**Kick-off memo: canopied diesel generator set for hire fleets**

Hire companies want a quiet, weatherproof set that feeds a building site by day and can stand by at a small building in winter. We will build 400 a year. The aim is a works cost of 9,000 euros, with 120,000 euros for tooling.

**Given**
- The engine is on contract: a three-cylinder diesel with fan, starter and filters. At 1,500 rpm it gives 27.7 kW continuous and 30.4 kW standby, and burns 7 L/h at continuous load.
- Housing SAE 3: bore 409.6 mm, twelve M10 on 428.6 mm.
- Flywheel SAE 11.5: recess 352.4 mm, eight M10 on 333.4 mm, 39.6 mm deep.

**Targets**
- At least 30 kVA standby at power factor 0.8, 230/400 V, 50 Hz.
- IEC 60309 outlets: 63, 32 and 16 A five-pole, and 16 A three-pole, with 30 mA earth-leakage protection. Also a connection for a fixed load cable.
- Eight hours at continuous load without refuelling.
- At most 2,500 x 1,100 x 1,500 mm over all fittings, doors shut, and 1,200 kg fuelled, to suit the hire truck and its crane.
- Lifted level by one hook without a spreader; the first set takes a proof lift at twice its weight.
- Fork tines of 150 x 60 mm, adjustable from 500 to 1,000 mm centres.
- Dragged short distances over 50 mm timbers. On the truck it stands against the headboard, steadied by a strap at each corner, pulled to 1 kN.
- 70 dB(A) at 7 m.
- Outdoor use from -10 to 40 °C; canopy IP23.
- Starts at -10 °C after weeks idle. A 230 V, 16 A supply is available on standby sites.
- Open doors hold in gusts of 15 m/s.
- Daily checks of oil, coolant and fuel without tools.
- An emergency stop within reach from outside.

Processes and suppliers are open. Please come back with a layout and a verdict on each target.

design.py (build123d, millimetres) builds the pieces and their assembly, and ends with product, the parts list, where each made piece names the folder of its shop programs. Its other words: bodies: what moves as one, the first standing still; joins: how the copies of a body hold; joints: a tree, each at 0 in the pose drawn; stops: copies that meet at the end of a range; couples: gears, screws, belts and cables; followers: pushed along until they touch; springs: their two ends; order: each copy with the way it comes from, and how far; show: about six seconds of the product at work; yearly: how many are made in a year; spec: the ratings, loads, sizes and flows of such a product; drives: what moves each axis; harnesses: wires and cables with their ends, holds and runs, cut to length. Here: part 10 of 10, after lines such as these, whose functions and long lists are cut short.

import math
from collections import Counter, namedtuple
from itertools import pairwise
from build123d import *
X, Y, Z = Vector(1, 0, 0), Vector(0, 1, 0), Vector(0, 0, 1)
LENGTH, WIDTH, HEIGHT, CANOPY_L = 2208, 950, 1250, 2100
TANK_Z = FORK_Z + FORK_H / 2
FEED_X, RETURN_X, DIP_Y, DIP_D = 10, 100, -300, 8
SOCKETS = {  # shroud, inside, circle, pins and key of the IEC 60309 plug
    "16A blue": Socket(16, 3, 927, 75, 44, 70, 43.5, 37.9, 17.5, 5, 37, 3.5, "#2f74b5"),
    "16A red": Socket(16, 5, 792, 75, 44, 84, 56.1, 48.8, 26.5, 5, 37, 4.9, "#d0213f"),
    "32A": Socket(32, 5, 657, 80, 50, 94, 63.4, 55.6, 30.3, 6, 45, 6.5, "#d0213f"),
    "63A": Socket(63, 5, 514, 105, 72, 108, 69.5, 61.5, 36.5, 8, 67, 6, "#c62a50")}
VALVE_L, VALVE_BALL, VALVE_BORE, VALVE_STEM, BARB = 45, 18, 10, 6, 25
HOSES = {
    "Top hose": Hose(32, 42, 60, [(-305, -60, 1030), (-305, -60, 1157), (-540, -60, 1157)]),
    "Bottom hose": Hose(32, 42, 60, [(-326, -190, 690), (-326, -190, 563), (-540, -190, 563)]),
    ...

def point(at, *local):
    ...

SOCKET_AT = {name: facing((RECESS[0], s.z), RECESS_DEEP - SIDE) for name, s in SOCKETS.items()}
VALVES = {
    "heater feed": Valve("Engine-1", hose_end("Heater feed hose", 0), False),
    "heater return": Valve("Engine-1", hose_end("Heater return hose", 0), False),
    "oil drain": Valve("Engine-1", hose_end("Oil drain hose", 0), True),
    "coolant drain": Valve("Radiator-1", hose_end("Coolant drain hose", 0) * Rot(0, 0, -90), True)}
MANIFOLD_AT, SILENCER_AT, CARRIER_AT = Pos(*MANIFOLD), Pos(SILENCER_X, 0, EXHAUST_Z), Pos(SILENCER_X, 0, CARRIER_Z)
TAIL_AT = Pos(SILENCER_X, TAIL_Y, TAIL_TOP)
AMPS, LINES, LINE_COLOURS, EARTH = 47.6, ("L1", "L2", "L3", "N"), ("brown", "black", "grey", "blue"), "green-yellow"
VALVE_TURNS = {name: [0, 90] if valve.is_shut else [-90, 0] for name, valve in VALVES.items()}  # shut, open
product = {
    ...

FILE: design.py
    "spec": {
        "size": [LENGTH, WIDTH, HEIGHT],
        "grams": 948000,
        "volts": 400, "amps": AMPS, "hz": 50, "ka": 0.45, "watts": 26400, "watts_lost": 3200, "cooling": "radiator and pusher fan", "ip": "IP23",
        "hot": {"Coolant heater-1": 60, "Exhaust manifold-1": 450, "Exhaust pipe-1": 450, "Exhaust bellows-1": 430, "Silencer shell-1": 300},
        "loads": [{"on": "Lifting eye-1", "newtons": 11000, "way": list(Z)}, {"joint": "crank", "newton_metres": 194}],
        "flows": [
            {"of": "exhaust gas", "bar": 0.07, "in": list(point(MANIFOLD_AT, 0, 0, 10)), "out": list(point(TAIL_AT, 0, 0, -10)), "open": {"rain flap": 60}, "bore": 40},
            {"of": "diesel fuel", "bar": 0.3, "in": [FEED_X, DIP_Y, TANK_Z + 20], "out": list(HOSES["Fuel feed hose"].points[0]), "bore": 5},
            {"of": "diesel fuel", "bar": 0.3, "in": list(HOSES["Fuel return hose"].points[0]), "out": [RETURN_X, DIP_Y, TANK_Z + 20], "bore": 5},
            *[{"of": "coolant", "bar": 1, "in": list(HOSES[name].points[0]), "out": list(HOSES[name].points[-1]), "bore": 22} for name in ("Top hose", "Bottom hose")],
            *[{"of": liquid, "bar": bar, "in": list(point(valve.at, 0, 0, -VALVE_L)), "out": list(HOSES[f"{name.capitalize()} hose"].points[-1]),
               "open": {name: VALVE_TURNS[name][1]}, "shut": {name: VALVE_TURNS[name][0]}, "bore": 8}
              for name, valve in VALVES.items() for liquid, bar in [("engine oil", 0.05) if name == "oil drain" else ("coolant", 1)]]],
        "mates": [
            *[[f"Socket {name}-1", f"CEE {s.amps} {s.poles} socket", list(point(SOCKET_AT[name], 0, 0, s.height)), list(-Y)] for name, s in SOCKETS.items()],
            ["Shore inlet-1", "CEE 16 3 plug"], ["Comb busbar-1", "comb"],
            ["Engine-1", "SAE housing 3"], ["Adaptor-1", "SAE adaptor 3"], ["Crankshaft-1", "SAE flywheel 11.5"], ["Drive disc-1", "SAE disc 11.5"],
            ["DIN rail-1", "DIN rail"], ["Breaker 32A-1", "DIN foot"], ["Stop cup-1", "22 mm hole"], ["Battery-1", "battery post +"]]}}
